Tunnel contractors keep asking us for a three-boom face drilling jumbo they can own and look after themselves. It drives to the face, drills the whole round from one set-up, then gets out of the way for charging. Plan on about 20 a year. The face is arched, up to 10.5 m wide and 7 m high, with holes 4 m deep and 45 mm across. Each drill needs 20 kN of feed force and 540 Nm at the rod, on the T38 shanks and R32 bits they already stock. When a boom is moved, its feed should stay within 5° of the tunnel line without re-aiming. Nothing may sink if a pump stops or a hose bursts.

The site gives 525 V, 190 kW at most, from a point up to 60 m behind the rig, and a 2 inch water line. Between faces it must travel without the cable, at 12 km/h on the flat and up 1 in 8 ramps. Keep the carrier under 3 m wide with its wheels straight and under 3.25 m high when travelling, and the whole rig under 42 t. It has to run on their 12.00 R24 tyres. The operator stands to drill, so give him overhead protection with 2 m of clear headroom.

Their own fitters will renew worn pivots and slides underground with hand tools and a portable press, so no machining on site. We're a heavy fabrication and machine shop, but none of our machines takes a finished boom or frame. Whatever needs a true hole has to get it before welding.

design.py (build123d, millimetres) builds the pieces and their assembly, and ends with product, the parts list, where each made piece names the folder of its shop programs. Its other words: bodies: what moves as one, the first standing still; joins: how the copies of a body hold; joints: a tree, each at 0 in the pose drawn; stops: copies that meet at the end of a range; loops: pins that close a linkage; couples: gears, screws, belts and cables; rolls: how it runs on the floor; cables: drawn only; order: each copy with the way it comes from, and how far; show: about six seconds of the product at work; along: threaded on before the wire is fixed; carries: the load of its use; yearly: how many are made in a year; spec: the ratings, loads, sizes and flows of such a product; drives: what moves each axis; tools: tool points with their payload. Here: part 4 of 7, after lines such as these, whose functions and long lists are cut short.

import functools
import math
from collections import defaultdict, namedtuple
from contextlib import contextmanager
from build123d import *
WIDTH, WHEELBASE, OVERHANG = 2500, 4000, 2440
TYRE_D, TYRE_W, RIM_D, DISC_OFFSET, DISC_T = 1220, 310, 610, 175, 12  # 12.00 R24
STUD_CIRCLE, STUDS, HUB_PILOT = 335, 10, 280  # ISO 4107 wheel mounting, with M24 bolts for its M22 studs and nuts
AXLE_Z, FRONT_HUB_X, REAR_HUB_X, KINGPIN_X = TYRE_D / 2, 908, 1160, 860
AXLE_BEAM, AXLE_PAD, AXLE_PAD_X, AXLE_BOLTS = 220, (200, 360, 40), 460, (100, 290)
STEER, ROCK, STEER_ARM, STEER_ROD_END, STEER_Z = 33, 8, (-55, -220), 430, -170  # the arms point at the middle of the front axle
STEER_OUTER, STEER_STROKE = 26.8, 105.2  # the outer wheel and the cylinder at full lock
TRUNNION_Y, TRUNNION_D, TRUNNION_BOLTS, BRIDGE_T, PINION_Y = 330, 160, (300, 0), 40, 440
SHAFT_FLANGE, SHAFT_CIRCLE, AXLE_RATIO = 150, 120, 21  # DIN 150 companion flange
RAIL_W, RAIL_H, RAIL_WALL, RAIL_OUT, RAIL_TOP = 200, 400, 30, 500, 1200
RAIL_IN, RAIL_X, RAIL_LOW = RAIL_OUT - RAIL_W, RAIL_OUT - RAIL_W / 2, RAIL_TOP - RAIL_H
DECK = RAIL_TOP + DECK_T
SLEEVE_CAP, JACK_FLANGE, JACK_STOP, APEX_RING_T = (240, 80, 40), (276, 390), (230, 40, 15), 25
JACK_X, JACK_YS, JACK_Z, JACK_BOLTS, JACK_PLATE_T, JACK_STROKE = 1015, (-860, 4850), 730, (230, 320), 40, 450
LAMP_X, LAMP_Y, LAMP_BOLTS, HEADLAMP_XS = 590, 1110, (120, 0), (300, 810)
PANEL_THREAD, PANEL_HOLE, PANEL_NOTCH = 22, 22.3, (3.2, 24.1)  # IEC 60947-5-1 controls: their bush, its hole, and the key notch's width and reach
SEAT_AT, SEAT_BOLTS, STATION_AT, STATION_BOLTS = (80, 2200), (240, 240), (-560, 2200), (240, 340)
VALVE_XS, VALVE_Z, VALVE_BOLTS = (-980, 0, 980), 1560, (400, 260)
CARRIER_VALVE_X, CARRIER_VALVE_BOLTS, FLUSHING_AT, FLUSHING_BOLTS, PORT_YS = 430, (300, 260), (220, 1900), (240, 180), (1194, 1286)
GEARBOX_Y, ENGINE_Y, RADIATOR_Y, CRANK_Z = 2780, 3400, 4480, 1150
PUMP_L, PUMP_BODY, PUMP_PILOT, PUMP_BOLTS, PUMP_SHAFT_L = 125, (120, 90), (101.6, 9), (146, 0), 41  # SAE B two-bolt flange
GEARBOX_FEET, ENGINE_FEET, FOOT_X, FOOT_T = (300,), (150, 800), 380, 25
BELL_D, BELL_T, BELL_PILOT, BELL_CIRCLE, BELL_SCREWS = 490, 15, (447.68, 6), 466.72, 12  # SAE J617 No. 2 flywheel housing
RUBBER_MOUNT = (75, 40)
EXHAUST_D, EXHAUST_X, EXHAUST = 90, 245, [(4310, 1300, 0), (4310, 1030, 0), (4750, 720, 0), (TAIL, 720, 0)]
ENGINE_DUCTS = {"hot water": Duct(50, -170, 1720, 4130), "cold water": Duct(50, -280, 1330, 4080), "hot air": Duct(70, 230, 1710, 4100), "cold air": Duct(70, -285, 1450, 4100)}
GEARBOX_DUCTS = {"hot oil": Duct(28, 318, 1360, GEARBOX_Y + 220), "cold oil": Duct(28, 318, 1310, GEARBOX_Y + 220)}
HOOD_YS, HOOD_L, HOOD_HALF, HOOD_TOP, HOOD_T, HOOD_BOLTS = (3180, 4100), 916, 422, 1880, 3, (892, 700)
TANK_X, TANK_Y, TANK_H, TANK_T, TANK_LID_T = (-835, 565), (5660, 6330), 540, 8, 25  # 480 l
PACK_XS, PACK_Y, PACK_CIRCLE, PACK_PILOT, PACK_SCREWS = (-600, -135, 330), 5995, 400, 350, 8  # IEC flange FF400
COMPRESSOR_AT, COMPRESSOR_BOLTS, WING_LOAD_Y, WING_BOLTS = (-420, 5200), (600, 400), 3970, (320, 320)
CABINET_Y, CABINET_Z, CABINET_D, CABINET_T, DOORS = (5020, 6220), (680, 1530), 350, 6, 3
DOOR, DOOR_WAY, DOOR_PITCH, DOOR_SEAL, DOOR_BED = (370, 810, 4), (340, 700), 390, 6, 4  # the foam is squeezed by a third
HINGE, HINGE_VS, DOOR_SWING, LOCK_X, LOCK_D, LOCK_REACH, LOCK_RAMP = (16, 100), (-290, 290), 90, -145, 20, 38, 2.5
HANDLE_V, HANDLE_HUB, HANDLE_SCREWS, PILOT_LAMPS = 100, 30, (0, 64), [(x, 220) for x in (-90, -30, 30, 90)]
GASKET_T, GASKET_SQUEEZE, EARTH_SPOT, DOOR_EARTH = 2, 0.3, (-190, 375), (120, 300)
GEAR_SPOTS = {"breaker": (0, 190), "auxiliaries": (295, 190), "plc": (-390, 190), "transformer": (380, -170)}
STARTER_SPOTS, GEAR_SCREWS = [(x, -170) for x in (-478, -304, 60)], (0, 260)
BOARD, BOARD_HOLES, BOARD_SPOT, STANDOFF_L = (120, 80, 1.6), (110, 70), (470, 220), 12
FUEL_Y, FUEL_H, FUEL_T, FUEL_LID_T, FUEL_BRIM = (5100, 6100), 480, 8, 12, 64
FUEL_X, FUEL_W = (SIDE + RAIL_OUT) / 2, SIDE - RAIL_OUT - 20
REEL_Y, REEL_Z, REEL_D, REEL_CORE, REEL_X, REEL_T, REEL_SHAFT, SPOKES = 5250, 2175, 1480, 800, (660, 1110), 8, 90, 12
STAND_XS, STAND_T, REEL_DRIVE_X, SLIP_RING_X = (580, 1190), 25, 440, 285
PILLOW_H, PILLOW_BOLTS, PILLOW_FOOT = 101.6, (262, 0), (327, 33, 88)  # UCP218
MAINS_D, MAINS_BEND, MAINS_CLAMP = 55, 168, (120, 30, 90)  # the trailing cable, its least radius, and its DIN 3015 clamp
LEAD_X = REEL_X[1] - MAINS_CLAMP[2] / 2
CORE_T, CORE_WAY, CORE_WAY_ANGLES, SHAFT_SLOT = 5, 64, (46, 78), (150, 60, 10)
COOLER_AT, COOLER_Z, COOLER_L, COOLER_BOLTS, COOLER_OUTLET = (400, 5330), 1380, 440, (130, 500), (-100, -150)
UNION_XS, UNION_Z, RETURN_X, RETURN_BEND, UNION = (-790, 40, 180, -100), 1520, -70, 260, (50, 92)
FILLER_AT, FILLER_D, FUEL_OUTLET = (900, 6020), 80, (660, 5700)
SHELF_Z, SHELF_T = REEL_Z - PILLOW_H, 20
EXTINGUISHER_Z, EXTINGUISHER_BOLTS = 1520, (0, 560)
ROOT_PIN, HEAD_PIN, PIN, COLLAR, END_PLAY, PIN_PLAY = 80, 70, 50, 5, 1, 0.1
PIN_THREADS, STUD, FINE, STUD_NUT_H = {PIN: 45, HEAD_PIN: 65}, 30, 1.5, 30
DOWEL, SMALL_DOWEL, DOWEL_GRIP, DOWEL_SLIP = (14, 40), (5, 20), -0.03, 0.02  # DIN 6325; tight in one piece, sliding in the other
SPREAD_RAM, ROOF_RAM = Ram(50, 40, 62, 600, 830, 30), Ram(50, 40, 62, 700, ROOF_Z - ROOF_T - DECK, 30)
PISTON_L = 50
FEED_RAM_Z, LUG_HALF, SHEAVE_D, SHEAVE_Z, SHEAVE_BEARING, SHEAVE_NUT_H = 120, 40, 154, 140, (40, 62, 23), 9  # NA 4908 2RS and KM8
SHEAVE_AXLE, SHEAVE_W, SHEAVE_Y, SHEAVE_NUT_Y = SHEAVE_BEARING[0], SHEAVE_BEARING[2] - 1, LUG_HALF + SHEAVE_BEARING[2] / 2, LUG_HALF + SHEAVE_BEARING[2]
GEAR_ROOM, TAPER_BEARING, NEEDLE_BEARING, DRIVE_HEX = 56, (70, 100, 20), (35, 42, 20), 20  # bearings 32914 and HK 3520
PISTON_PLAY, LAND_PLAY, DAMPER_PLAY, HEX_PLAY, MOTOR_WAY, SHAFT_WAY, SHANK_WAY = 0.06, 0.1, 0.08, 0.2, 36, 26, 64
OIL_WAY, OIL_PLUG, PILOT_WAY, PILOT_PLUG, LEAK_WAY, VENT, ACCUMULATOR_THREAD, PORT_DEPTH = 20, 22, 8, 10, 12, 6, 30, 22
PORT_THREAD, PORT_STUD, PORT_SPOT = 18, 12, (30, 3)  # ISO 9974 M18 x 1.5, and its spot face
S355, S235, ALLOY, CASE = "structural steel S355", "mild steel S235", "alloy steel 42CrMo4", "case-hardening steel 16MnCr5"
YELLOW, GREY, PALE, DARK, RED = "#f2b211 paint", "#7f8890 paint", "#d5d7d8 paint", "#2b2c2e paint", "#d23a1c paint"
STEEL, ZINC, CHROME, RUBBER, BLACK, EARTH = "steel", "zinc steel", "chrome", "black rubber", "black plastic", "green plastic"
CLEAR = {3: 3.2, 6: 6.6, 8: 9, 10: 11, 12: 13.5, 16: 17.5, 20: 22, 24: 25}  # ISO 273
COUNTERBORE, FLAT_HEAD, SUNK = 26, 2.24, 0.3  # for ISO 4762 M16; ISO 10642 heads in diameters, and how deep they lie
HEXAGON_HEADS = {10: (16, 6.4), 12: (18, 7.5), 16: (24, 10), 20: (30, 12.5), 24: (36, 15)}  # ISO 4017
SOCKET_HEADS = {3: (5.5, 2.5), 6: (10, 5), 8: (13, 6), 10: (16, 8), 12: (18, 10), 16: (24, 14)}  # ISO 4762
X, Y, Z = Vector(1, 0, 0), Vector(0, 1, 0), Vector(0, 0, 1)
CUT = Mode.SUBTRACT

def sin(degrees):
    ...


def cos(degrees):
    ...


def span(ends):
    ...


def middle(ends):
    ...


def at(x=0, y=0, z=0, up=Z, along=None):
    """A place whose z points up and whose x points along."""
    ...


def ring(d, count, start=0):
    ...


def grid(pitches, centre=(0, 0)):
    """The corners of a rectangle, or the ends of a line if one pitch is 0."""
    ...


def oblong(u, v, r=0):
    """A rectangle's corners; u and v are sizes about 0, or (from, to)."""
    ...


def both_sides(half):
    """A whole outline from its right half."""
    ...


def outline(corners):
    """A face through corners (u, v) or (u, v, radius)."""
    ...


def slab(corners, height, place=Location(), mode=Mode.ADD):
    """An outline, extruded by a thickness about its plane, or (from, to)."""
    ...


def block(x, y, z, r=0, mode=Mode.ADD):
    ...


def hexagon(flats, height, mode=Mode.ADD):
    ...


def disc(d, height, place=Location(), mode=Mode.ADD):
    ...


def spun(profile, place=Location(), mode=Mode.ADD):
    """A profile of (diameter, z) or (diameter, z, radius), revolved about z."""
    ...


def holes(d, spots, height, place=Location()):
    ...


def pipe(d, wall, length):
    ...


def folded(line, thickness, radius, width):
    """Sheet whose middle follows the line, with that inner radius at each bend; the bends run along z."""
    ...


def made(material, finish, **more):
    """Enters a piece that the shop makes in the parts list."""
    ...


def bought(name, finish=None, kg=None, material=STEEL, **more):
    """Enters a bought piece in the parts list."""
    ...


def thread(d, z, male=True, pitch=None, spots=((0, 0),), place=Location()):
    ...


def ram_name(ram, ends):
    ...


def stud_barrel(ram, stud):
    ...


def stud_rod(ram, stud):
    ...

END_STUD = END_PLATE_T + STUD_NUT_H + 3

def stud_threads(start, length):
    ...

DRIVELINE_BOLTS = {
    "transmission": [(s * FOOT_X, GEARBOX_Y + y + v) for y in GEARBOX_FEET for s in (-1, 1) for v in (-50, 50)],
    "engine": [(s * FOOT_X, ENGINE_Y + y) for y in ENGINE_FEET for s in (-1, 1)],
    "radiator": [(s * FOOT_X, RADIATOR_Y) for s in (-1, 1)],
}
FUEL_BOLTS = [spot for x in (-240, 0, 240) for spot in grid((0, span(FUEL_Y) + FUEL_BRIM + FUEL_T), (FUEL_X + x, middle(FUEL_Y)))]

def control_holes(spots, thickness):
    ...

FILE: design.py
@made(S235, GREY)
def make_tank_end():
    with BuildPart() as piece:
        block(span(TANK_Y) + 12, TANK_H, TANK_T)
    return piece.part


TANK_FITTINGS = {"breather": (-368, 6260), "sensor": (98, 6260)}
PACK_BOLTS = ring(PACK_CIRCLE, PACK_SCREWS, 180 / PACK_SCREWS)


@made(S355, GREY)
def make_tank_lid():
    with BuildPart() as piece:
        block(TANK_X, TANK_Y, TANK_LID_T)
        for x in PACK_XS:
            holes(PACK_PILOT + 3, [(x, PACK_Y)], TANK_LID_T)
            holes(16, PACK_BOLTS, TANK_LID_T, at(x, PACK_Y))
        holes(24, TANK_FITTINGS.values(), TANK_LID_T)
    return piece.part


@made(S235, GREY)
def make_fuel_shell():
    half = (FUEL_W - FUEL_T) / 2 - 6
    with BuildPart() as piece:
        folded([(-half, FUEL_H), (-half, 8), (half, 8), (half, FUEL_H)], FUEL_T, 2 * FUEL_T, span(FUEL_Y))
        disc(OIL_PLUG, (0, 2 * FUEL_T), at(up=Y), CUT)
    return piece.part


@made(S235, GREY)
def make_fuel_lid():
    with BuildPart() as piece:
        slab(oblong(FUEL_W, span(FUEL_Y) + 2 * FUEL_BRIM, 20), FUEL_LID_T, at(FUEL_X, middle(FUEL_Y)))
        holes(CLEAR[16], FUEL_BOLTS, FUEL_LID_T)
        holes(FILLER_D, [FILLER_AT], FUEL_LID_T)
        holes(PORT_THREAD, [FUEL_OUTLET], FUEL_LID_T)
    return piece.part


@made(S235, GREY)
def make_fuel_end():
    with BuildPart() as piece:
        block(FUEL_W, FUEL_H, FUEL_T)
    return piece.part


DOOR_US = [(k - (DOORS - 1) / 2) * DOOR_PITCH for k in range(DOORS)]
GEAR_HOLES = [p for spot in (*GEAR_SPOTS.values(), *STARTER_SPOTS) for p in grid(GEAR_SCREWS, spot)]
Gland = namedtuple("Gland", "u v cable")
GLANDS = {"mains": Gland(0, 75, 44), "compressor": Gland(270, 75, 16), "water": Gland(320, 75, 16), "lamps": Gland(380, 220, 16),
          **{name: Gland(50 * k - 500, 75, 16) for k, name in enumerate(("panels", "valves", "station", "battery"))},
          "sensor": Gland(-290, 75, 8), "engine": Gland(430, 75, 8), "stop": Gland(470, 75, 8), "brake": Gland(510, 75, 8),
          **{f"pack {k}": Gland(u, 220, 36) for k, (u, _) in enumerate(reversed(STARTER_SPOTS))}}
GLAND_HOLES = {44: 63, 36: 50, 16: 25, 8: 16}  # EN 60423


@made(S235, GREY)
def make_cabinet_shell():
    """Back, top and floor; x points out of the doors, z to the rear."""
    half, depth = (span(CABINET_Z) - CABINET_T) / 2, CABINET_D - CABINET_T
    with BuildPart() as piece:
        folded([(depth, -half), (CABINET_T / 2, -half), (CABINET_T / 2, half), (depth, half)], CABINET_T, 8, span(CABINET_Y) - 2 * CABINET_T)
        holes(6, [(v, u) for u, v in GEAR_HOLES], (0, CABINET_T), at(up=X))
        holes(3, [(v, u) for u, v in grid(BOARD_HOLES, BOARD_SPOT)], (0, CABINET_T), at(up=X))
        for u, v, cable in GLANDS.values():
            holes(GLAND_HOLES[cable], [(u, v)], CABINET_T, at(0, half, up=Y, along=Z))
    return piece.part


@made(S235, GREY)
def make_cabinet_end():
    with BuildPart() as piece:
        block((0, CABINET_D - CABINET_T), span(CABINET_Z), CABINET_T)
    return piece.part


@made(S235, GREY)
def make_cabinet_front():
    with BuildPart() as piece:
        block(span(CABINET_Y), span(CABINET_Z), CABINET_T)
        for u in DOOR_US:
            slab(oblong(*DOOR_WAY, 15), CABINET_T, at(u), CUT)
    return piece.part


@made(S235, GREY)
def make_cabinet_door():
    with BuildPart() as piece:
        block(*DOOR, 10)
        slab(oblong(LOCK_D + 0.5, LOCK_D + 0.5, 5), DOOR[2], at(LOCK_X), CUT)
    return piece.part


@made(S235, GREY)
def make_switch_door():
    with BuildPart() as piece:
        add(make_cabinet_door())
        holes(HANDLE_HUB + 1, [(0, HANDLE_V)], DOOR[2])
        holes(6, grid(HANDLE_SCREWS, (0, HANDLE_V)), DOOR[2])
        control_holes(PILOT_LAMPS, DOOR[2])
    return piece.part


@made(S235, GREY)
def make_lamp_visor():
    with BuildPart() as piece:
        block(250, (0, 35), DOOR[2])
    return piece.part


@made("foam", RUBBER)
def make_door_gasket():
    with BuildPart() as piece:
        block(DOOR[0] - 4, DOOR_WAY[1] + 26, DOOR_SEAL, 28)
        block(*DOOR_WAY, DOOR_SEAL, 15, CUT)
    return piece.part


@made("rubber NBR", RUBBER)
def make_pack_gasket():
    with BuildPart() as piece:
        disc(PACK_CIRCLE + 50, GASKET_T)
        disc(PACK_PILOT + 3, GASKET_T, mode=CUT)
        holes(CLEAR[16], PACK_BOLTS, GASKET_T)
    return piece.part


@made(S235, YELLOW)
def make_reel_flange():
    outer, inner, spoke = REEL_D / 2 - 55, REEL_CORE / 2 + 25, 50
    with BuildPart() as piece:
        with BuildSketch():
            Circle(REEL_D / 2)
            Circle(outer, mode=CUT)
            with PolarLocations((outer + inner) / 2, SPOKES):
                Rectangle(outer - inner + 20, spoke)
            Circle(inner)
            Circle(REEL_SHAFT / 2 + 0.1, mode=CUT)
            with PolarLocations(230, 2):
                Circle(100, mode=CUT)  # hand holes for the cable's clamp
        extrude(amount=REEL_T / 2, both=True)
    return piece.part


@made(S235, YELLOW)
def make_reel_core():
    with BuildPart() as piece:
        pipe(REEL_CORE, CORE_T, span(REEL_X))
        slab([(0, 0), *[(REEL_CORE * cos(angle), REEL_CORE * sin(angle)) for angle in CORE_WAY_ANGLES]], CORE_WAY, at(0, 0, LEAD_X - REEL_X[0]), CUT)
    return piece.part


REEL_SHAFT_X = (SLIP_RING_X - 55, STAND_XS[1] + 50)
SHAFT_SLOT_Z = LEAD_X - SHAFT_SLOT[0] / 2 - REEL_SHAFT_X[0]


@made(S355, STEEL)
def make_reel_shaft():
    """The whole cable bends through the slot into the bore, and runs on to the slip ring."""
    with BuildPart() as piece:
        pipe(REEL_SHAFT, 10, span(REEL_SHAFT_X))
        slab(oblong(*SHAFT_SLOT), (0, REEL_SHAFT), at(0, 0, SHAFT_SLOT_Z, up=Y, along=Z), CUT)
    return piece.part


@made(S355, GREY)
def make_reel_stand():
    height = SHELF_Z - SHELF_T - DECK
    with BuildPart() as piece:
        slab(both_sides([(330, 0), (330, 60), (100, height)]), STAND_T)
        slab(both_sides([(210, 110, 30), (0, 700, 40)]), STAND_T, mode=CUT)
    return piece.part


def shelf(xs):
    with BuildPart() as piece:
        block(330, (min(xs) - 45, max(xs) + 45), SHELF_T, 10)
        holes(20, [p for x in xs for p in grid(PILLOW_BOLTS, (0, x))], SHELF_T)
    return piece.part


@made(S355, GREY)
def make_inner_shelf():
    return shelf([SLIP_RING_X, REEL_DRIVE_X, STAND_XS[0]])


@made(S355, GREY)
def make_outer_shelf():
    return shelf([STAND_XS[1]])


@made("FR4", "green plastic")
def make_stop_board():
    """Holds the contactors and the diesel's fuel valve on, and the parking brake off, while every stop button is closed"""
    with BuildPart() as piece:
        block(*BOARD[:2], (0, BOARD[2]))
        holes(CLEAR[3], grid(BOARD_HOLES), (0, BOARD[2]))
    return piece.part


# ======== Carrier: bought units

WHEEL = "wheel with mining tyre 12.00 R24"


@bought(WHEEL, RUBBER, 115, "rubber NR")
def make_tyre():
    half, lugs = TYRE_W / 2, 20
    with BuildPart() as piece:
        spun([(RIM_D, 45 - half), (RIM_D + 70, 45 - half), (900, -half, 200), (TYRE_D, 15 - half, 45), (TYRE_D, half - 15, 45), (900, half, 200), (RIM_D + 70, half - 45), (RIM_D, half - 45)])
        with Locations(*[Rot(0, 0, 360 * (k + (2 + side) / 4) / lugs) * Pos(TYRE_D / 2, 0, side * 105) * Rot(side * 25, 0, 0) for k in range(lugs) for side in (-1, 1)]):
            Box(70, 55, 170, mode=CUT)
    return piece.part


@bought(WHEEL, GREY, 65)
def make_rim():
    bead, well, face = TYRE_W / 2 - 45, RIM_D - 24, DISC_OFFSET - DISC_T
    with BuildPart() as piece:
        spun([(well, -bead - 10), (RIM_D + 64, -bead - 10), (RIM_D + 64, -bead), (RIM_D, -bead), (RIM_D, bead), (RIM_D + 64, bead), (RIM_D + 64, bead + 10), (well, bead + 10),
              (410, DISC_OFFSET), (HUB_PILOT + 1, DISC_OFFSET), (HUB_PILOT + 1, face), (405, face), (well, bead - 4)])
        holes(CLEAR[24], ring(STUD_CIRCLE, STUDS), (face, DISC_OFFSET))
    return piece.part


FRONT_AXLE = "rigid planetary drive axle 21:1, 30 t, with wet disc brakes and differential lock"
REAR_AXLE = "steering planetary drive axle 21:1, 12 t, with wet disc brakes, steering cylinder and rocking supports"
HUB_L, SPINDLE = 150, [(120, 0), (120, 40), (150, 40), (150, 70)]
HUB_THREADS = thread(24, (0, -40), False, spots=ring(STUD_CIRCLE, STUDS))


def wheel_hub(half_shaft):
    """Its wheel face is z = 0."""
    end = -HUB_L - SPINDLE[-1][1]
    with BuildPart() as piece:
        spun([(0, 75), (HUB_PILOT - 60, 75), (HUB_PILOT, 55), (HUB_PILOT, 0), (390, 0), (390, -40), (290, -40), (270, -HUB_L), *[(d - 0.1, -HUB_L - z) for d, z in SPINDLE], (0, end)])
        if half_shaft:
            disc(60, (-half_shaft, end))
        holes(24, ring(STUD_CIRCLE, STUDS), (-40, 0))
    return piece.part


def spindle_seat(place):
    spun([(0, 0), *SPINDLE, (0, SPINDLE[-1][1])], place, CUT)


def differential():
    spun([(0, -200), (220, -200, 30), (400, -90, 60), (400, 90, 60), (220, 200, 30), (0, 200)], at(up=Y))


PINION_SHAFT = [(60, 31), (60, 150), (100, 150), (100, 190), (60, 190)]


def pinion_seat(way):
    spun([(0, 31), *[(d + 0.1, z) for d, z in PINION_SHAFT], (60.1, PINION_Y), (0, PINION_Y)], at(up=way), CUT)


def axle_pinion():
    with BuildPart() as piece:
        spun([(0, 31), *PINION_SHAFT, (60, PINION_Y - 20), (SHAFT_FLANGE, PINION_Y - 20), (SHAFT_FLANGE, PINION_Y), (0, PINION_Y)])
        holes(12, ring(SHAFT_CIRCLE, 4, 45), (PINION_Y - 20, PINION_Y))
    return piece.part


PINION_THREADS = thread(12, (PINION_Y, PINION_Y - 20), False, spots=ring(SHAFT_CIRCLE, 4, 45))


@bought(FRONT_AXLE, DARK, 1250)
def make_front_axle():
    end, top = FRONT_HUB_X - HUB_L, AXLE_BEAM / 2
    with BuildPart() as piece:
        slab(oblong(AXLE_BEAM, AXLE_BEAM, 40), 2 * end, at(up=X))
        differential()
        disc(170, (0, PINION_Y - 50), at(up=Y))
        for side in (-1, 1):
            disc(380, (end - 150, end), at(up=X * side))
            slab(oblong(*AXLE_PAD[:2]), (top - 40, top), at(side * AXLE_PAD_X))
            holes(CLEAR[24], grid(AXLE_BOLTS, (side * AXLE_PAD_X, 0)), (top - 40, top))
            spindle_seat(at(side * end, up=X * -side))
        disc(64, 2 * end, at(up=X), CUT)
        pinion_seat(Y)
    return piece.part


@bought(FRONT_AXLE, DARK, 190, threads=HUB_THREADS)
def make_front_hub():
    return wheel_hub(FRONT_HUB_X - 5)


@bought(FRONT_AXLE, STEEL, 15, threads=PINION_THREADS)
def make_front_pinion():
    return axle_pinion()


KNUCKLE, KINGPIN, STEER_PIN, STEER_BORE = 150, 60, 30, (100, 50, 2 * STEER_STROKE + PISTON_L)
STEER_EYE = Vector(KINGPIN_X + STEER_ARM[0], STEER_ARM[1], STEER_Z)
ROCK_EDGE = RAIL_X + 40
ROCK_STOP = (RAIL_LOW - AXLE_Z - ROCK_EDGE * sin(ROCK)) / cos(ROCK)


@bought(REAR_AXLE, DARK, 720)
def make_rear_axle():
    bore, rod, room = STEER_BORE
    ram = at(0, STEER_ARM[1], STEER_Z, up=X)
    with BuildPart() as piece:
        slab(oblong(180, 180, 40), 2 * (KINGPIN_X - 110), at(up=X))
        differential()
        disc(TRUNNION_D + 30, 2 * (TRUNNION_Y - 50.5), at(up=Y))
        disc(TRUNNION_D - 0.2, 2 * (TRUNNION_Y + 60), at(up=Y))
        block(200, (STEER_ARM[1], 0), (STEER_Z - 30, STEER_Z + 50))
        disc(bore + 20, room + 80, ram)
        for side in (-1, 1):
            slab(oblong(80, 100), (0, ROCK_STOP), at(side * RAIL_X))
            kingpin = at(side * KINGPIN_X, along=X * side)
            slab([(-130, -55), (55, -55, 50), (55, 55, 50), (-130, 55)], KNUCKLE + 100, kingpin)
            slab(oblong(200, 200), KNUCKLE + 0.4, kingpin, CUT)
            disc(KINGPIN, KNUCKLE + 2, kingpin)
        disc(bore, room, ram, CUT)
        disc(rod + 0.2, room + 80, ram, CUT)
        pinion_seat(-Y)
    return piece.part


def knuckle(side):
    """About its kingpin."""
    end, arm = REAR_HUB_X - HUB_L - KINGPIN_X, at(side * STEER_ARM[0], STEER_ARM[1])
    with BuildPart() as piece:
        disc(140, KNUCKLE)
        block((0, 80) if side > 0 else (-80, 0), 130, KNUCKLE - 10)
        disc(400, (65, end), at(up=X * side))
        slab([(side * u, v, 20) for u, v in ((130, 20), (130, -70), (0, -150), (STEER_ARM[0] + 20, STEER_ARM[1] - 55), (STEER_ARM[0] - 55, STEER_ARM[1]), (70, 20))], (STEER_Z - 55, STEER_Z - 15.2))
        disc(STEER_PIN, (STEER_Z - 20, STEER_Z + 20), arm)
        disc(STEER_PIN + 14, (STEER_Z + 15.2, STEER_Z + 25), arm)
        disc(KINGPIN + 0.1, KNUCKLE, mode=CUT)
        spindle_seat(at(side * end, up=X * -side))
    return piece.part


@bought(REAR_AXLE, DARK, 90)
def make_left_knuckle():
    return knuckle(-1)


@bought(REAR_AXLE, DARK, 90)
def make_right_knuckle():
    return knuckle(1)


@bought(REAR_AXLE, DARK, 130, threads=HUB_THREADS)
def make_rear_hub():
    return wheel_hub(0)


@bought(REAR_AXLE, STEEL, 15, threads=PINION_THREADS)
def make_rear_pinion():
    return axle_pinion()


@bought(REAR_AXLE, CHROME, 15)
def make_steering_rod():
    bore, rod, _ = STEER_BORE
    with BuildPart() as piece:
        disc(rod, 2 * STEER_ROD_END, at(up=X))
        disc(bore - 0.2, PISTON_L, at(up=X))
        for side in (-1, 1):
            end = at(side * STEER_ROD_END, along=X * side)
            slab(oblong((-50, 28), 56), 56, end)
            slab(oblong(72, 72), 30.4, end, CUT)
            disc(STEER_PIN, 32, end)
    return piece.part


@bought(REAR_AXLE, DARK, 4)
def make_track_rod():
    length = STEER_EYE.X - STEER_ROD_END
    with BuildPart() as piece:
        block((0, length), 32, 28)
        for x in (0, length):
            disc(58, 30, at(x))
            disc(STEER_PIN + 0.1, 30, at(x), CUT)
    return piece.part


SUPPORT_TOP = RAIL_LOW - BRIDGE_T - AXLE_Z


@bought(REAR_AXLE, DARK, 35)
def make_axle_support():
    with BuildPart() as piece:
        disc(TRUNNION_D + 56, 100, at(up=Y))
        block(TRUNNION_D + 50, 100, (0, SUPPORT_TOP))
        block(TRUNNION_BOLTS[0] + 70, 100, (SUPPORT_TOP - 40, SUPPORT_TOP))
        disc(TRUNNION_D, 100, at(up=Y), CUT)
        holes(CLEAR[24], grid(TRUNNION_BOLTS), (0, SUPPORT_TOP))
    return piece.part


def feet(name, start, level=RAIL_TOP + RUBBER_MOUNT[1]):
    """Cross bearers that rest at that level, in a unit that begins at y = start."""
    spots = [(x, y - start) for x, y in DRIVELINE_BOLTS[name]]
    for y in sorted({y for _, y in spots}):
        block(2 * FOOT_X + RUBBER_MOUNT[0], (y - 50, y + 50), (level, level + FOOT_T))
    holes(CLEAR[12], spots, (level, level + FOOT_T))


@bought("rubber-metal mount 75 x 40, type B, M12, 4 kN", RUBBER, 0.4, threads=thread(12, (0, -25)) + thread(12, (RUBBER_MOUNT[1], RUBBER_MOUNT[1] - 18), False))
def make_engine_mount():
    d, height = RUBBER_MOUNT
    with BuildPart() as piece:
        spun([(0, -25), (12, -25), (12, 0), (d, 0), (d, height), (12, height), (12, height - 18), (0, height - 18)])
    return piece.part


SPOUT_L, RADIATOR_T = 40, 110


def spouts(ducts, start):
    """An elbow out of the flank of a unit that begins at y = start, with a spout for each hose."""
    for d, x, z, y in ducts.values():
        disc(d, (y - start - SPOUT_L - d / 2, y - start), at(x, 0, z, up=Y))
        disc(d + 6, tuple(sorted((0, x + math.copysign(d / 2 + 3, x)))), at(0, y - start - SPOUT_L - d / 2, z, up=X))


TRANSMISSION = "powershift gearbox with torque converter, pump drive and drop box, 170 kW"
OUTPUT_Y, DROP_FACE, DROP_GEAR = (-70, 330), (100, 160), 180
IDLER_Z, IDLER_D = (AXLE_Z + CRANK_Z) / 2, CRANK_Z - AXLE_Z - DROP_GEAR - 0.4
PUMP_PAD, BELL_SPOTS = at(0, 0, CRANK_Z, up=-Y), ring(BELL_CIRCLE, BELL_SCREWS, 15)

@bought(TRANSMISSION, DARK, 400, threads=thread(12, (0, -28), False, spots=grid(PUMP_BOLTS), place=PUMP_PAD))
def make_transmission():
    length, spigot = ENGINE_Y - GEARBOX_Y, BELL_PILOT[0] - 0.08
    with BuildPart() as piece:
        slab(both_sides([(130, AXLE_Z - 130, 80), (230, 950, 100), (230, CRANK_Z + 250, 90)]), (-260, 0), at(up=-Y))
        spun([(0, 250), (380, 250), (430, length - 160), (430, length - BELL_T), (BELL_D, length - BELL_T), (BELL_D, length),
              (spigot, length), (spigot, length + 4), (spigot - 2, length + 5), (430, length + 5), (430, length), (0, length)], at(0, 0, CRANK_Z, up=Y))
        holes(CLEAR[10], BELL_SPOTS, (length - BELL_T, length), at(0, 0, CRANK_Z, up=Y))
        spouts(GEARBOX_DUCTS, GEARBOX_Y)
        feet("transmission", GEARBOX_Y)
        disc(60.1, (0, 260), at(0, 0, AXLE_Z, up=Y), CUT)
        disc(60.1, (0, length), at(0, 0, CRANK_Z, up=Y), CUT)
        disc(400, (length - 130, length), at(0, 0, CRANK_Z, up=Y), CUT)
        for d, z in ((DROP_GEAR, AXLE_Z), (IDLER_D, IDLER_Z), (DROP_GEAR, CRANK_Z)):
            disc(d + 6, DROP_FACE, at(0, 0, z, up=Y), CUT)
        disc(60, DROP_FACE, at(0, 0, IDLER_Z, up=Y))
        disc(PUMP_PILOT[0], (-PUMP_PILOT[1] - 1, 0), PUMP_PAD, CUT)
        holes(12, grid(PUMP_BOLTS), (-28, 0), PUMP_PAD)
    return piece.part


@bought(TRANSMISSION, STEEL, 30)
def make_idler_gear():
    with BuildPart() as piece:
        disc(IDLER_D, DROP_FACE)
        disc(60.1, DROP_FACE, mode=CUT)
    return piece.part


@bought(TRANSMISSION, STEEL, 55)
def make_torque_converter():
    length, nose = ENGINE_Y - GEARBOX_Y, PUMP_PILOT[1] + 3
    with BuildPart() as piece:
        spun([(0, nose), (60, nose), (60, DROP_FACE[0]), (DROP_GEAR, DROP_FACE[0]), (DROP_GEAR, DROP_FACE[1]), (60, DROP_FACE[1]), (60, length - 120), (360, length - 120, 50), (360, length), (0, length)])
        hexagon(70.2, (length - 40, length), CUT)
        hexagon(DRIVE_HEX + HEX_PLAY, (nose, PUMP_SHAFT_L + 2), CUT)  # the pump drive turns with the engine
    return piece.part


@bought(TRANSMISSION, STEEL, 20, threads=[t for z in ((OUTPUT_Y[0], OUTPUT_Y[0] + 20), (OUTPUT_Y[1], OUTPUT_Y[1] - 20)) for t in thread(12, z, False, spots=ring(SHAFT_CIRCLE, 4, 45))])
def make_output_shaft():
    with BuildPart() as piece:
        disc(60, OUTPUT_Y)
        disc(DROP_GEAR, DROP_FACE)
        for flange in ((OUTPUT_Y[0], OUTPUT_Y[0] + 20), (OUTPUT_Y[1] - 20, OUTPUT_Y[1])):
            disc(SHAFT_FLANGE, flange)
            holes(12, ring(SHAFT_CIRCLE, 4, 45), flange)
    return piece.part


CARRIER_PUMP = "gear pump 32 cm3, 74 l/min at 200 bar, SAE B flange"


@bought(CARRIER_PUMP, DARK, 11)
def make_carrier_pump():
    with BuildPart() as piece:
        block(*PUMP_BODY, (0, PUMP_L), 30)
        block(PUMP_BOLTS[0] + 30, 40, (0, BASE_T), 18)
        disc(PUMP_PILOT[0] - 0.05, (-PUMP_PILOT[1], BASE_T))
        holes(CLEAR[12], grid(PUMP_BOLTS), (0, BASE_T))
        disc(25.1, (-PUMP_PILOT[1], 60), mode=CUT)
        disc(56.1, (60, 100), mode=CUT)
    return piece.part


@bought(CARRIER_PUMP, STEEL, 1.5)
def make_pump_shaft():
    with BuildPart() as piece:
        disc(56, (60, 100))
        disc(25, (-PUMP_PILOT[1], 60))
        hexagon(DRIVE_HEX, (-PUMP_SHAFT_L, 0))
    return piece.part


SHAFT_YS = {"front": (PINION_Y, GEARBOX_Y + OUTPUT_Y[0]), "rear": (GEARBOX_Y + OUTPUT_Y[1], WHEELBASE - PINION_Y)}
SHAFT_FLANGE_T = 12


def propeller_shaft(length):
    end = [(SHAFT_FLANGE, 0), (SHAFT_FLANGE, SHAFT_FLANGE_T), (76, SHAFT_FLANGE_T), (76, 60), (92, 70), (92, 130), (76, 140)]
    with BuildPart() as piece:
        spun([(0, 0), *end, *[(d, length - z) for d, z in reversed(end)], (0, length)])
        holes(CLEAR[12], ring(SHAFT_CIRCLE, 4, 45), (0, length))
    return piece.part


@bought("propeller shaft DIN 150 x 2270", DARK, 48)
def make_front_shaft():
    return propeller_shaft(span(SHAFT_YS["front"]))


@bought("propeller shaft DIN 150 x 450", DARK, 18)
def make_rear_shaft():
    return propeller_shaft(span(SHAFT_YS["rear"]))


DIESEL = "six-cylinder turbodiesel motor 170 kW, 847 Nm, with air cleaner, exhaust purifier, 24 V starter, fuel shut-off valve and alternator"
PURIFIER_OUTLET = EXHAUST[0][1] + 120
CRANK = [(420, 0), (420, 50), (90, 50), (90, 800), (130, 800), (130, 850), (0, 850)]


@bought(DIESEL, STEEL, 90)
def make_crankshaft():
    with BuildPart() as piece:
        spun([(0, 0), *CRANK])
        hexagon(70, (-40, 0))
    return piece.part


@bought(DIESEL, DARK, 590, threads=thread(10, (0, 25), False, spots=BELL_SPOTS, place=at(0, 0, CRANK_Z, up=Y)))
def make_engine():
    length, top = 960, CRANK_Z + 470
    with BuildPart() as piece:
        slab(both_sides([(140, CRANK_Z - 290, 30), (180, CRANK_Z - 60, 40), (180, CRANK_Z + 120, 40), (140, CRANK_Z + 220, 40), (140, top, 20)]), (-length, -60), at(up=-Y))
        disc(BELL_D, (0, 90), at(0, 0, CRANK_Z, up=Y))
        disc(BELL_PILOT[0], (0, BELL_PILOT[1]), at(0, 0, CRANK_Z, up=Y), CUT)
        holes(10, BELL_SPOTS, (0, 25), at(0, 0, CRANK_Z, up=Y))
        for k in range(6):
            slab(oblong(190, 115, 20), (top, top + 60), at(0, 165 + 138 * k))
        disc(200, (120, 620), at(-225, 0, top - 60, up=Y))
        disc(170, (300, length - 2), at(215, 0, top - 90, up=Y))
        disc(EXHAUST_D, (PURIFIER_OUTLET, top - 90), at(EXHAUST_X, EXHAUST[0][0] - ENGINE_Y))
        block(120, (580, 720), (top, top + 135), 15)
        spouts(ENGINE_DUCTS, ENGINE_Y)
        disc(440, (length, length + 40), at(0, 0, CRANK_Z + 300, up=Y))
        feet("engine", ENGINE_Y)
        spun([(0, 0), *[(d and d + 0.1, z) for d, z in CRANK]], at(0, 0, CRANK_Z, up=Y), CUT)
    return piece.part


@bought("radiator with charge and transmission coolers, 170 kW", DARK, 85, "aluminium")
def make_radiator():
    with BuildPart() as piece:
        slab(both_sides([(340, RAIL_TOP + FOOT_T), (340, HOOD_TOP - 80, 50)]), RADIATOR_T, at(up=-Y))
        for d, x, z, _ in (ENGINE_DUCTS | GEARBOX_DUCTS).values():
            disc(d, (0, RADIATOR_T / 2 + SPOUT_L), at(x, 0, z, up=-Y))
        for k in range(9):
            block(600, (45, 55), (RAIL_TOP + 80 + 52 * k, RAIL_TOP + 110 + 52 * k), mode=CUT)
        feet("radiator", RADIATOR_Y, RAIL_TOP)
    return piece.part


JACK = f"hydraulic jack cylinder 125/90 x {JACK_STROKE}, 250 bar, with flange, foot and load-holding valve"
JACK_BODY, JACK_FLANGE_T, JACK_FOOT = (180, (-350, 270)), 20, 70
JACK_AXIS = JACK_FLANGE_T + JACK_BODY[0] / 2


@bought(JACK, "#565b5e paint", 105)
def make_jack():
    size, (low, top) = JACK_BODY
    with BuildPart() as piece:
        slab(oblong(size, size, 18), (low, top), at(JACK_AXIS))
        slab(oblong(*JACK_FLANGE, 20), (0, JACK_FLANGE_T), at(up=X))
        holes(CLEAR[20], grid(JACK_BOLTS), (0, JACK_FLANGE_T), at(up=X))
        disc(125, (top - 30 - PISTON_L - JACK_STROKE, top - 30), at(JACK_AXIS), CUT)
        disc(90.2, (low, 0), at(JACK_AXIS), CUT)
    return piece.part


@bought(JACK, CHROME, 45)
def make_jack_ram():
    _, (low, top) = JACK_BODY
    with BuildPart() as piece:
        spun([(0, low - JACK_FOOT), (240, low - JACK_FOOT), (240, low - 45), (120, low - 25), (90, low - 25), (90, top - 30 - PISTON_L), (124.8, top - 30 - PISTON_L), (124.8, top - 30), (0, top - 30)])
    return piece.part


@bought(ram_name(SPREAD_RAM, "two studs"), DARK, 8, threads=stud_threads(0, -STUD))
def make_spread_barrel():
    return stud_barrel(SPREAD_RAM, stud=STUD)


@bought(ram_name(SPREAD_RAM, "two studs"), CHROME, 8, threads=stud_threads(SPREAD_RAM.closed, END_STUD))
def make_spread_rod():
    return stud_rod(SPREAD_RAM, stud=END_STUD)


@bought(ram_name(ROOF_RAM, "two studs"), DARK, 9, threads=stud_threads(0, -58))
def make_roof_barrel():
    return stud_barrel(ROOF_RAM, stud=58)


@bought(ram_name(ROOF_RAM, "two studs"), CHROME, 16, threads=stud_threads(ROOF_RAM.closed, 45))
def make_roof_rod():
    return stud_rod(ROOF_RAM, stud=45)


FLOODLIGHT = "halogen floodlight 230 V 1500 W"
LAMP, LAMP_RIM, PANE_T = (250, (-340, -50), 130), 13, 6


def lamp_window(rim, depth, mode=Mode.ADD):
    """A recess in the floodlight's face, so far in from its edges."""
    width, (low, high), length = LAMP
    block(width - 2 * rim, (-length / 2, depth - length / 2), (low + rim, high - rim), mode=mode)


@bought(FLOODLIGHT, PALE, 6, "aluminium", threads=thread(12, (0, -25), False, spots=grid(LAMP_BOLTS)))
def make_floodlight():
    width, height, depth = LAMP
    with BuildPart() as piece:
        block(LAMP_BOLTS[0] + 50, 50, (-70, 0))
        slab([(-depth / 2, height[0]), (0, height[0]), (depth / 2, height[0] + 60), (depth / 2, height[1] - 60), (0, height[1]), (-depth / 2, height[1])], width, at(up=X))
        lamp_window(LAMP_RIM, PANE_T + GASKET_T, CUT)
        holes(12, grid(LAMP_BOLTS), (-25, 0))
    return piece.part


@bought(FLOODLIGHT, "white plastic", 0.8, "glass")
def make_floodlight_glass():
    with BuildPart() as piece:
        lamp_window(LAMP_RIM + GASKET_T, PANE_T)
    return piece.part


@bought(FLOODLIGHT, RUBBER, 0.03, "silicone")
def make_floodlight_gasket():
    squeeze = 0.5
    with BuildPart() as piece:
        lamp_window(LAMP_RIM, PANE_T + GASKET_T)
        lamp_window(LAMP_RIM + GASKET_T + squeeze, PANE_T - squeeze, CUT)
        lamp_window(LAMP_RIM + 10, PANE_T + GASKET_T, CUT)
    return piece.part


@bought("tramming lamp 24 V 70 W on an M12 stud", "white plastic", 1.2, "aluminium", threads=thread(12, (0, -14)))
def make_headlamp():
    with BuildPart() as piece:
        disc(12, (-14, 0))
        disc(36, (0, 35))
        slab(oblong(135, (30, 110), 20), 80, at(up=-Y))
    return piece.part


@bought("powder fire extinguisher 9 kg in its bracket", RED, 15)
def make_extinguisher():
    with BuildPart() as piece:
        spun([(0, -230), (160, -230, 15), (160, 170, 60), (40, 185), (40, 240), (0, 240)], at(-95))
        block((-150, -70), 24, (235, 255))
        block((-20, 0), 50, (-200, 150))
        block((-5, 0), 50, EXTINGUISHER_BOLTS[1] + 40)
        holes(CLEAR[12], grid(EXTINGUISHER_BOLTS), (-5, 0), at(up=X))
    return piece.part


BASE_T = 10


def base_plate(bolts, d=12):
    block(bolts[0] + 50, bolts[1] + 50, (0, BASE_T), 15)
    holes(CLEAR[d], grid(bolts), (0, BASE_T))


@bought("swivelling suspension seat", BLACK, 38, "PVC")
def make_seat():
    with BuildPart() as piece:
        base_plate(SEAT_BOLTS)
        disc(140, (BASE_T, 380))
        slab([(-240, 370, 25), (240, 370, 30), (330, 980, 35), (240, 995, 35), (160, 480, 40), (-240, 490, 45)], 460, at(up=X))
    return piece.part


STATION = "driving station with hydrostatic steering unit, two-circuit brake valve, 24 V parking brake valve, gear selector, gauges and stop button"
MUSHROOM = [(34, 0), (34, 22), (60, 22), (60, 40, 12), (0, 40)]


@bought(STATION, DARK, 45)
def make_driving_station():
    wheel = at(60, 0, 760, up=Vector(sin(30), 0, cos(30)), along=Y)
    with BuildPart() as piece:
        base_plate(STATION_BOLTS)
        slab([(-90, BASE_T), (90, BASE_T), (90, 740, 15), (-90, 850, 15)], 280, at(up=-Y))
        disc(50, (-40, 150), wheel)
        for angle in (30, 150, 270):
            slab(oblong((0, 185), 36), (132, 138), wheel * Rot(0, 0, angle))
        spun(oblong((340, 404), (118, 152), 12), wheel)
    return piece.part


@bought(STATION, "red plastic", 0.08, "PA6")
def make_station_button():
    with BuildPart() as piece:
        spun([(0, 0), *MUSHROOM], at(90, 95, 620, up=X))
    return piece.part


def control(profile):
    """A key on its bush lies in the hole's notch."""
    with BuildPart() as piece:
        spun([(0, -45), (PANEL_THREAD - 3, -45), (PANEL_THREAD - 3, -14), (PANEL_THREAD, -14), (PANEL_THREAD, 0), *profile])
        block(PANEL_NOTCH[0] - 0.4, (0, PANEL_NOTCH[1] - PANEL_HOLE / 2 - 0.4), (-3, 0))
    return piece.part


CONTROL_THREAD = thread(PANEL_THREAD, (-3, -14), pitch=FINE)


@bought("two-axis joystick 24 V, 22 mm", BLACK, 0.25, "PA6", threads=CONTROL_THREAD)
def make_joystick():
    return control([(80, 0), (80, 8), (18, 50), (18, 90), (38, 105), (38, 140, 14), (0, 140)])


@bought("selector switch 24 V, 22 mm", BLACK, 0.06, "PA6", threads=CONTROL_THREAD)
def make_selector():
    return control([(44, 0), (44, 8), (26, 10), (22, 32), (0, 32)])


@bought("mushroom stop button 24 V, normally closed, 22 mm", "red plastic", 0.08, "PA6", threads=CONTROL_THREAD)
def make_stop_button():
    return control(MUSHROOM)


@bought("LED pilot lamp 24 V 0.5 W, 22 mm", "white plastic", 0.02, "PC", threads=CONTROL_THREAD)
def make_pilot_lamp():
    return control([(30, 0), (30, 14, 5), (0, 14)])


@bought("knurled fixing ring M22 x 1.5", BLACK, 0.003, "PA6", threads=thread(PANEL_THREAD, (0, 7), False, FINE))
def make_fixing_ring():
    with BuildPart() as piece:
        pipe(30, 4, 7)
    return piece.part


def valve_body(bolts, depth):
    """Bolted to the console's back; y points down."""
    base_plate(bolts)
    block(bolts[0] - 40, bolts[1] - 60, (BASE_T, depth))


def valve_bank(bolts, rows):
    with BuildPart() as piece:
        valve_body(bolts, 150)
        for k in range(rows):
            disc(44, 320, at(60 * k - 30 * (rows - 1), 0, 100, up=Y))
    return piece.part


@bought("proportional valve block, 12 sections, 24 V, 250 bar", DARK, 125)
def make_valve_block():
    return valve_bank(VALVE_BOLTS, rows=6)


@bought("valve block, 8 sections with relief valve and flow divider, 24 V, 200 bar", DARK, 70)
def make_carrier_valves():
    return valve_bank(CARRIER_VALVE_BOLTS, rows=4)


@bought("steering priority and brake charging valve with relief valve and two 1 l accumulators, 200 bar", DARK, 40)
def make_brake_unit():
    with BuildPart() as piece:
        valve_body(CARRIER_VALVE_BOLTS, 150)
        for spot in grid((130, 0)):
            spun([(0, 150), (120, 150), (120, 240, 45), (0, 240)], at(*spot))
    return piece.part


@bought("flushing valve block, three 24 V water valves with flow guards, 25 bar", "brass", 12, "brass")
def make_flushing_valves():
    with BuildPart() as piece:
        valve_body(FLUSHING_BOLTS, 120)
    return piece.part


@bought("rock drill lubricator, 2 l, with three 24 V air valves and dosing pumps", PALE, 7, "aluminium")
def make_lubricator():
    with BuildPart() as piece:
        valve_body(FLUSHING_BOLTS, 120)
        disc(40, (0, 85), at(-65, 0, 90, up=-Y))
    return piece.part


@bought("power pack: motor 525 V 55 kW in frame 225M, flange FF400, with a piston pump and two gear pumps", "#4a5056 paint", 540)
def make_power_pack():
    with BuildPart() as piece:
        spun([(0, -480), (130, -480), (130, -340), (220, -340), (220, -120), (PACK_PILOT, -30), (PACK_PILOT, 0), (450, 0), (450, 20), (320, 20), (320, 90), (370, 120), (370, 660),
              (440, 660), (440, 800, 40), (0, 800)])
        with Locations(*[Rot(0, 0, 15 * k) * Pos(0, 0, 390) for k in range(12)]):
            Box(438, 10, 520)
        block(200, (-320, -180), (380, 560), 15)
        holes(CLEAR[16], PACK_BOLTS, (0, 20))
    return piece.part


@bought("tank breather with air filter and filling coupling", DARK, 2, threads=thread(24, (0, -25)))
def make_breather():
    with BuildPart() as piece:
        spun([(0, -25), (24, -25), (24, 0), (110, 0), (110, 220, 20), (0, 220)])
    return piece.part


@bought("oil level and temperature sensor 24 V", ZINC, 0.5, threads=thread(24, (0, -25)))
def make_oil_sensor():
    with BuildPart() as piece:
        spun([(0, -300), (14, -300), (14, -25), (24, -25), (24, 0), (46, 0), (46, 70), (0, 70)])
    return piece.part


@bought("screw compressor 525 V 7.5 kW, 17.5 l/s at 6 bar", YELLOW, 220)
def make_compressor():
    with BuildPart() as piece:
        base_plate(COMPRESSOR_BOLTS)
        block(540, 340, (BASE_T, 620), 25)
        spun([(0, -260), (230, -260, 60), (230, 260, 60), (0, 260)], at(0, 0, 720, up=X))
    return piece.part


@bought("water booster pump 525 V 11 kW, 300 l/min at 14 bar, 2 inch inlet", "#4a5056 paint", 150)
def make_water_pump():
    with BuildPart() as piece:
        base_plate(WING_BOLTS, 10)
        spun([(0, BASE_T), (210, BASE_T), (210, 130), (160, 140), (160, 430), (250, 450), (250, 820, 40), (0, 820)])
        disc(60, 330, at(0, 0, 75, up=X))
    return piece.part


@bought("battery box with two 12 V 125 Ah batteries, fuse and main switch", BLACK, 85, "PP")
def make_battery_box():
    with BuildPart() as piece:
        base_plate(WING_BOLTS, 10)
        block(WING_BOLTS[0] - 50, 520, (BASE_T, 270), 15)
    return piece.part


GEAR_FOOT_T = 4


def switchgear(width, depth, face):
    with BuildPart() as piece:
        block(width, GEAR_SCREWS[1] + 24, (0, GEAR_FOOT_T))
        block(width, GEAR_SCREWS[1] - 30, (0, depth), 6)
        block(*face, (depth, depth + 20), 4)
        holes(CLEAR[6], grid(GEAR_SCREWS), (0, GEAR_FOOT_T))
    return piece.part


HANDLE_SHAFT = 10


@bought("main breaker 525 V 315 A, set to 280 A, with earth-fault and phase-sequence relays and an extension shaft", BLACK, 12, "PA6")
def make_breaker():
    with BuildPart() as piece:
        add(switchgear(width=180, depth=130, face=(90, 210)))
        slab(oblong(HANDLE_SHAFT, HANDLE_SHAFT), (0, CABINET_D - CABINET_T - 2), at(0, HANDLE_V - GEAR_SPOTS["breaker"][1]))
    return piece.part


@bought("door-coupling rotary handle, lockable, which frees the door only when off", "red plastic", 0.25, "PA6")
def make_breaker_handle():
    with BuildPart() as piece:
        block(66, 84, (0, 6), 8)
        disc(46, (0, 20))
        block(110, 20, (20, 42), 8)
        disc(HANDLE_HUB, (-20, 0))
        block(HANDLE_SHAFT + 3, HANDLE_SHAFT + 3, (-20, -6), mode=CUT)
        holes(CLEAR[6], grid(HANDLE_SCREWS), (0, 6))
    return piece.part


def sector(d, angles, height, mode=Mode.ADD):
    revolve(Rot(0, 0, angles[0]) * Location(Plane.XZ) * outline(oblong((0, d / 2), height)), Axis.Z, span(angles), mode=mode)


DOOR_HINGE, HINGE_PIN = "weld-on hinge 16 x 100 with a stop at 90 degrees", [(8, 0), (8, 30), (11, 30), (11, 36)]


@bought(DOOR_HINGE, GREY, 0.09)
def make_hinge_post():
    d, length = HINGE
    with BuildPart() as piece:
        spun([(0, -length / 2), (d, -length / 2, 4), (d, 0), *HINGE_PIN, (0, HINGE_PIN[-1][1])])
        block(8, (0, d / 2), (4 - length / 2, 0))
        sector(d, (0, 90), (0, 6))
    return piece.part


@bought(DOOR_HINGE, GREY, 0.06)
def make_hinge_sleeve():
    d, length = HINGE
    with BuildPart() as piece:
        spun([(0, 0), (d, 0), (d, length / 2, 4), (0, length / 2)])
        block((-d / 2, 0), (0, DOOR[2]), (8, length / 2 - 4))
        spun([(0, 0), *[(size + 0.1, z) for size, z in HINGE_PIN], (0, HINGE_PIN[-1][1])], mode=CUT)
        sector(d + 2, (-DOOR_SWING, 90), (0, 6.2), CUT)
    return piece.part


DOOR_LOCK, LOCK_GRIP = "quarter-turn cam lock with square key, grip 14", DOOR_BED + CABINET_T


@bought(DOOR_LOCK, ZINC, 0.04, threads=thread(LOCK_D, (3, 12), pitch=FINE))
def make_lock_body():
    """Goes through the door from inside; z = 0 is the door's inner face."""
    with BuildPart() as piece:
        disc(30, (-LOCK_GRIP, 0))
        block(LOCK_D + 0.1, LOCK_D + 0.1, (0, 3), 5)
        disc(LOCK_D, (0, 12))
        disc(12.1, (-LOCK_GRIP, 12), mode=CUT)
    return piece.part


@bought(DOOR_LOCK, ZINC, 0.04)
def make_lock_cam():
    """Its ramps draw the door on to the gasket."""
    with BuildPart() as piece:
        block((-LOCK_REACH, 10), 20, (-LOCK_GRIP - 4, -LOCK_GRIP), 8)
        for side in (-1, 1):
            slab([(side * 3, -LOCK_GRIP), (side * 10, -LOCK_GRIP), (side * 10, -LOCK_GRIP - LOCK_RAMP)], 2 * LOCK_REACH, at(up=X), CUT)
        disc(12, (-LOCK_GRIP, 12))
        disc(17, (12, 14))
        block(8, 8, (14, 22))
    return piece.part


@bought("slotted nut M20 x 1.5", ZINC, 0.02, threads=thread(LOCK_D, (0, 6), False, FINE))
def make_lock_ring():
    return lock_nut(LOCK_D, outside=32, height=6)


@bought("star-delta starter 525 V 55 kW with its own breaker and overload relay, 24 V coils", "grey plastic", 11, "PA6")
def make_starter():
    return switchgear(width=160, depth=200, face=(130, 90))


@bought("motor-protective breakers with contactors, 525 V 7.5 kW and 11 kW, and 16 A transformer fuses", "grey plastic", 4, "PA6")
def make_auxiliary_starters():
    return switchgear(width=130, depth=130, face=(100, 60))


@bought("PLC 24 V with valve drivers", "grey plastic", 4, "PC")
def make_plc():
    return switchgear(width=300, depth=100, face=(260, 60))


@bought("transformer 525/230 V 6 kVA with 24 V 40 A supply, charger and a breaker for each output", DARK, 70)
def make_transformer():
    return switchgear(width=300, depth=240, face=(200, 160))


def on_shaft(width):
    """A housing round the reel's shaft, on the foot of a UCP218."""
    length, thickness, breadth = PILLOW_FOOT
    foot = (-PILLOW_H, thickness - PILLOW_H)
    with BuildPart() as piece:
        disc(196, width)
        block(length, foot, breadth)
        holes(CLEAR[20], grid(PILLOW_BOLTS), foot, at(up=Y))
        disc(115.1, width, mode=CUT)
        disc(130.1, 24, mode=CUT)
    return piece.part


def shaft_sleeve(width):
    with BuildPart() as piece:
        disc(115, width + 10)
        disc(130, 24)
        disc(REEL_SHAFT, width + 10, mode=CUT)
    return piece.part


PILLOW, REEL_DRIVE = "pillow block bearing UCP218 with clamp collar", "hollow-shaft hydraulic motor 600 Nm with brake and clamp ring"
SLIP_RING, SLIP_RING_D, SLIP_RING_BOX = "enclosed slip ring, three poles and earth, 1000 V 400 A, with clamp ring", 300, (-345, -65)


@bought(PILLOW, DARK, 10)
def make_pillow_block():
    return on_shaft(width=80)


@bought(PILLOW, STEEL, 3)
def make_pillow_ring():
    return shaft_sleeve(width=80)


@bought(REEL_DRIVE, DARK, 24)
def make_reel_motor():
    return on_shaft(width=150)


@bought(REEL_DRIVE, STEEL, 6)
def make_reel_rotor():
    return shaft_sleeve(width=150)


@bought(SLIP_RING, PALE, 16, "aluminium")
def make_slip_ring():
    end, start = SLIP_RING_BOX
    with BuildPart() as piece:
        add(on_shaft(width=80))
        spun([(0, end), (SLIP_RING_D, end, 12), (SLIP_RING_D, start), (196, start), (196, -40), (116, -40), (116, start - 8), (SLIP_RING_D - 16, start - 8), (SLIP_RING_D - 16, end + 8), (0, end + 8)])
    return piece.part


@bought(SLIP_RING, "brass", 12, "brass")
def make_slip_rotor():
    end, start = SLIP_RING_BOX
    with BuildPart() as piece:
        add(shaft_sleeve(width=80))
        spun([(0, end + 30), (180, end + 30), (180, start - 20), (115, start - 20), (115, -45), (REEL_SHAFT, -45), (REEL_SHAFT, -55), (70, -55), (70, start - 40), (0, start - 40)])
    return piece.part


COIL_D = 1180


@bought("trailing cable 3 x 185 mm2 and earth, 55 mm x 80 m", RUBBER, 560, "rubber CR")
def make_cable_coil():
    turns = 8
    step = (span(REEL_X) - 2) / turns
    with BuildPart() as piece:
        spun([(REEL_CORE, 1), *[(COIL_D - 40 * (k % 2 == 0), 1 + k * step / 2, 24 * (k % 2)) for k in range(2 * turns + 1)], (REEL_CORE, span(REEL_X) - 1)])
    return piece.part


@bought("weld-on cable clamp DIN 3015 for 55 mm, with its bolts", BLACK, 0.6)
def make_cable_clamp():
    width, length, height = MAINS_CLAMP
    with BuildPart() as piece:
        block(width, length, (0, height))
        disc(MAINS_D, length, at(0, 0, height / 2, up=Y), CUT)
    return piece.part


def grommet(cable):
    """Seals on its cable and grips it."""
    hole, half = GLAND_HOLES[cable], CABINET_T / 2
    with BuildPart() as piece:
        spun([(cable, -7), (hole, -7), (hole + 3, -half), (hole, -half), (hole, half), (hole + 10, half), (hole + 6, 8), (cable, 8)])
    return piece.part


@bought("sealing grommet with pull relief, M63, IP67", RUBBER, 0.035, "rubber EPDM")
def make_grommet_m63():
    return grommet(44)


@bought("sealing grommet with pull relief, M50, IP67", RUBBER, 0.02, "rubber EPDM")
def make_grommet_m50():
    return grommet(36)


@bought("sealing grommet with pull relief, M25, IP67", RUBBER, 0.007, "rubber EPDM")
def make_grommet_m25():
    return grommet(16)


@bought("sealing grommet with pull relief, M16, IP67", RUBBER, 0.003, "rubber EPDM")
def make_grommet_m16():
    return grommet(8)


@bought("ribbed end cap for tube 90 x 10", BLACK, 0.05, "rubber EPDM")
def make_shaft_cap():
    with BuildPart() as piece:
        spun([(0, -20), (REEL_SHAFT - 22, -20), (REEL_SHAFT - 19, -16), (REEL_SHAFT - 19, 0), (REEL_SHAFT, 0), (REEL_SHAFT - 4, 5), (0, 5)])
    return piece.part


@bought("weld-on earth stud M6 with nuts and toothed lock washers", ZINC, 0.025)
def make_earth_stud():
    with BuildPart() as piece:
        spun([(0, 0), (25, 0), (25, 4), (6, 4), (6, 22), (0, 22)])
        disc(12, (7, 8))
        hexagon(10, (8, 18))
    return piece.part


@bought("weld-in bulkhead union ISO 8434-1, 38 S", ZINC, 0.7)
def make_tank_union():
    with BuildPart() as piece:
        disc(*UNION)
        disc(32, UNION[1], mode=CUT)
    return piece.part


@bought("weld-in fuel filler neck 80 with vented cap", DARK, 1.2)
def make_fuel_filler():
    with BuildPart() as piece:
        spun([(0, 75), (FILLER_D - 9, 75), (FILLER_D - 9, -FUEL_LID_T), (FILLER_D - 1, -FUEL_LID_T), (FILLER_D - 1, 0), (FILLER_D + 8, 0), (FILLER_D + 8, 65), (105, 65), (105, 90, 8), (0, 90)])
    return piece.part


@bought("water-cooled oil cooler 70 kW with 16 um return filter and 2 inch water inlet", DARK, 62)
def make_oil_cooler():
    with BuildPart() as piece:
        block(COOLER_BOLTS[0] + 30, COOLER_BOLTS[1] + 40, (0, BASE_T), 10)
        block(90, COOLER_L - 100, (0, COOLER_Z - DECK))
        disc(150, COOLER_L, at(0, 0, COOLER_Z - DECK, up=Y))
        disc(60, (0, 130), at(0, 120, COOLER_Z - DECK))
        disc(UNION[0], (COOLER_OUTLET[0], 0), at(0, COOLER_OUTLET[1], COOLER_Z - DECK, up=X))
        holes(CLEAR[12], grid(COOLER_BOLTS), (0, BASE_T))
    return piece.part


# ======== Fasteners: hexagon bolts 10.9, socket screws 12.9; these and the plain nuts are set with thread locker

def hexagon_bolt(d, length):
    flats, height = HEXAGON_HEADS[d]
    with BuildPart() as piece:
        hexagon(flats, (0, height))
        disc(d, (-length, 0))
    return piece.part


def socket_screw(d, length):
    head, key = SOCKET_HEADS[d]
    with BuildPart() as piece:
        disc(head, (0, d))
        disc(d, (-length, 0))
        hexagon(key, (0.45 * d, d), CUT)
    return piece.part


def sunk_screw(d, length):
    with BuildPart() as piece:
        spun([(0, 0), (FLAT_HEAD * d, 0), (d, (1 - FLAT_HEAD) * d / 2), (d, -length), (0, -length)])
        hexagon(round(0.65 * d), (-0.36 * d, 0), CUT)
    return piece.part


def dowel_pin(d, length):
    """Ground to m6; its middle lies on z = 0."""
    half, size = length / 2, d + 0.015
    with BuildPart() as piece:
        spun([(0, -half), (d - 1, -half), (size, 1.5 - half), (size, half - 1.5), (d - 1, half), (0, half)])
    return piece.part


@bought("hardened dowel pin DIN 6325, 14 x 40", STEEL, 0.048)
def make_dowel():
    return dowel_pin(*DOWEL)


@bought("hardened dowel pin DIN 6325, 5 x 20", STEEL, 0.003)
def make_small_dowel():
    return dowel_pin(*SMALL_DOWEL)


@bought("grease nipple DIN 71412 M8", ZINC, 0.004, threads=thread(8, (0, -6)))
def make_grease_nipple():
    with BuildPart() as piece:
        disc(8, (-6, 0))
        hexagon(9, (0, 3))
        spun([(0, 3), (4.5, 3), (6.5, 10), (0, 11)])
    return piece.part


def lock_nut(d, outside, height):
    with BuildPart() as piece:
        pipe(outside, (outside - d) / 2, height)
        with PolarLocations(outside / 2, 4):
            Box(5, 6, 2 * height, mode=CUT)
    return piece.part


@bought("self-locking slotted nut M45 x 1.5", ZINC, 0.15, threads=thread(PIN_THREADS[PIN], (0, 14), False, FINE))
def make_pin_nut():
    return lock_nut(PIN_THREADS[PIN], outside=65, height=14)


@bought("self-locking slotted nut M65 x 1.5", ZINC, 0.25, threads=thread(PIN_THREADS[HEAD_PIN], (0, 14), False, FINE))
def make_anchor_nut():
    return lock_nut(PIN_THREADS[HEAD_PIN], outside=85, height=14)


@bought("nylon-insert nut DIN 985 M30 x 1.5", ZINC, 0.21, threads=thread(STUD, (0, STUD_NUT_H), False, FINE))
def make_stud_nut():
    with BuildPart() as piece:
        hexagon(46, (0, STUD_NUT_H - 7))
        disc(44, (0, STUD_NUT_H))
        disc(STUD, (0, STUD_NUT_H), mode=CUT)
    return piece.part


@bought("lock nut KM8, M40 x 1.5", ZINC, 0.08, threads=thread(SHEAVE_AXLE, (0, SHEAVE_NUT_H), False, FINE))
def make_sheave_nut():
    return lock_nut(SHEAVE_AXLE, outside=58, height=SHEAVE_NUT_H)


@bought("male-female standoff M3 x 12", "brass", 0.003, "brass", threads=thread(3, (0, -5)) + thread(3, (STANDOFF_L, 4), False))
def make_standoff():
    with BuildPart() as piece:
        hexagon(5.5, (0, STANDOFF_L))
        disc(3, (-5, 0))
        disc(3, (4, STANDOFF_L), mode=CUT)
    return piece.part


@bought("ISO4017 M12x50")
def make_bolt_m12x50():
    return hexagon_bolt(12, 50)


@bought("ISO4017 M12x110")
def make_bolt_m12x110():
    return hexagon_bolt(12, 110)


@bought("ISO4017 M12x120")
def make_bolt_m12x120():
    return hexagon_bolt(12, 120)


@bought("ISO4017 M16x35")
def make_bolt_m16x35():
    return hexagon_bolt(16, 35)


@bought("ISO4017 M16x40")
def make_bolt_m16x40():
    return hexagon_bolt(16, 40)


@bought("ISO4017 M16x50")
def make_bolt_m16x50():
    return hexagon_bolt(16, 50)


@bought("ISO4017 M16x220")
def make_bolt_m16x220():
    return hexagon_bolt(16, 220)


@bought("ISO4017 M20x55")
def make_bolt_m20x55():
    return hexagon_bolt(20, 55)


@bought("ISO4017 M24x50")
def make_bolt_m24x50():
    return hexagon_bolt(24, 50)


@bought("ISO4017 M24x60")
def make_bolt_m24x60():
    return hexagon_bolt(24, 60)


@bought("ISO4017 M24x75")
def make_bolt_m24x75():
    return hexagon_bolt(24, 75)


@bought("ISO4017 M24x90")
def make_bolt_m24x90():
    return hexagon_bolt(24, 90)


@bought("ISO4762 M3x6")
def make_screw_m3x6():
    return socket_screw(3, 6)


@bought("ISO4762 M6x10")
def make_screw_m6x10():
    return socket_screw(6, 10)


@bought("ISO4762 M6x12")
def make_screw_m6x12():
    return socket_screw(6, 12)


@bought("ISO4762 M6x16")
def make_screw_m6x16():
    return socket_screw(6, 16)
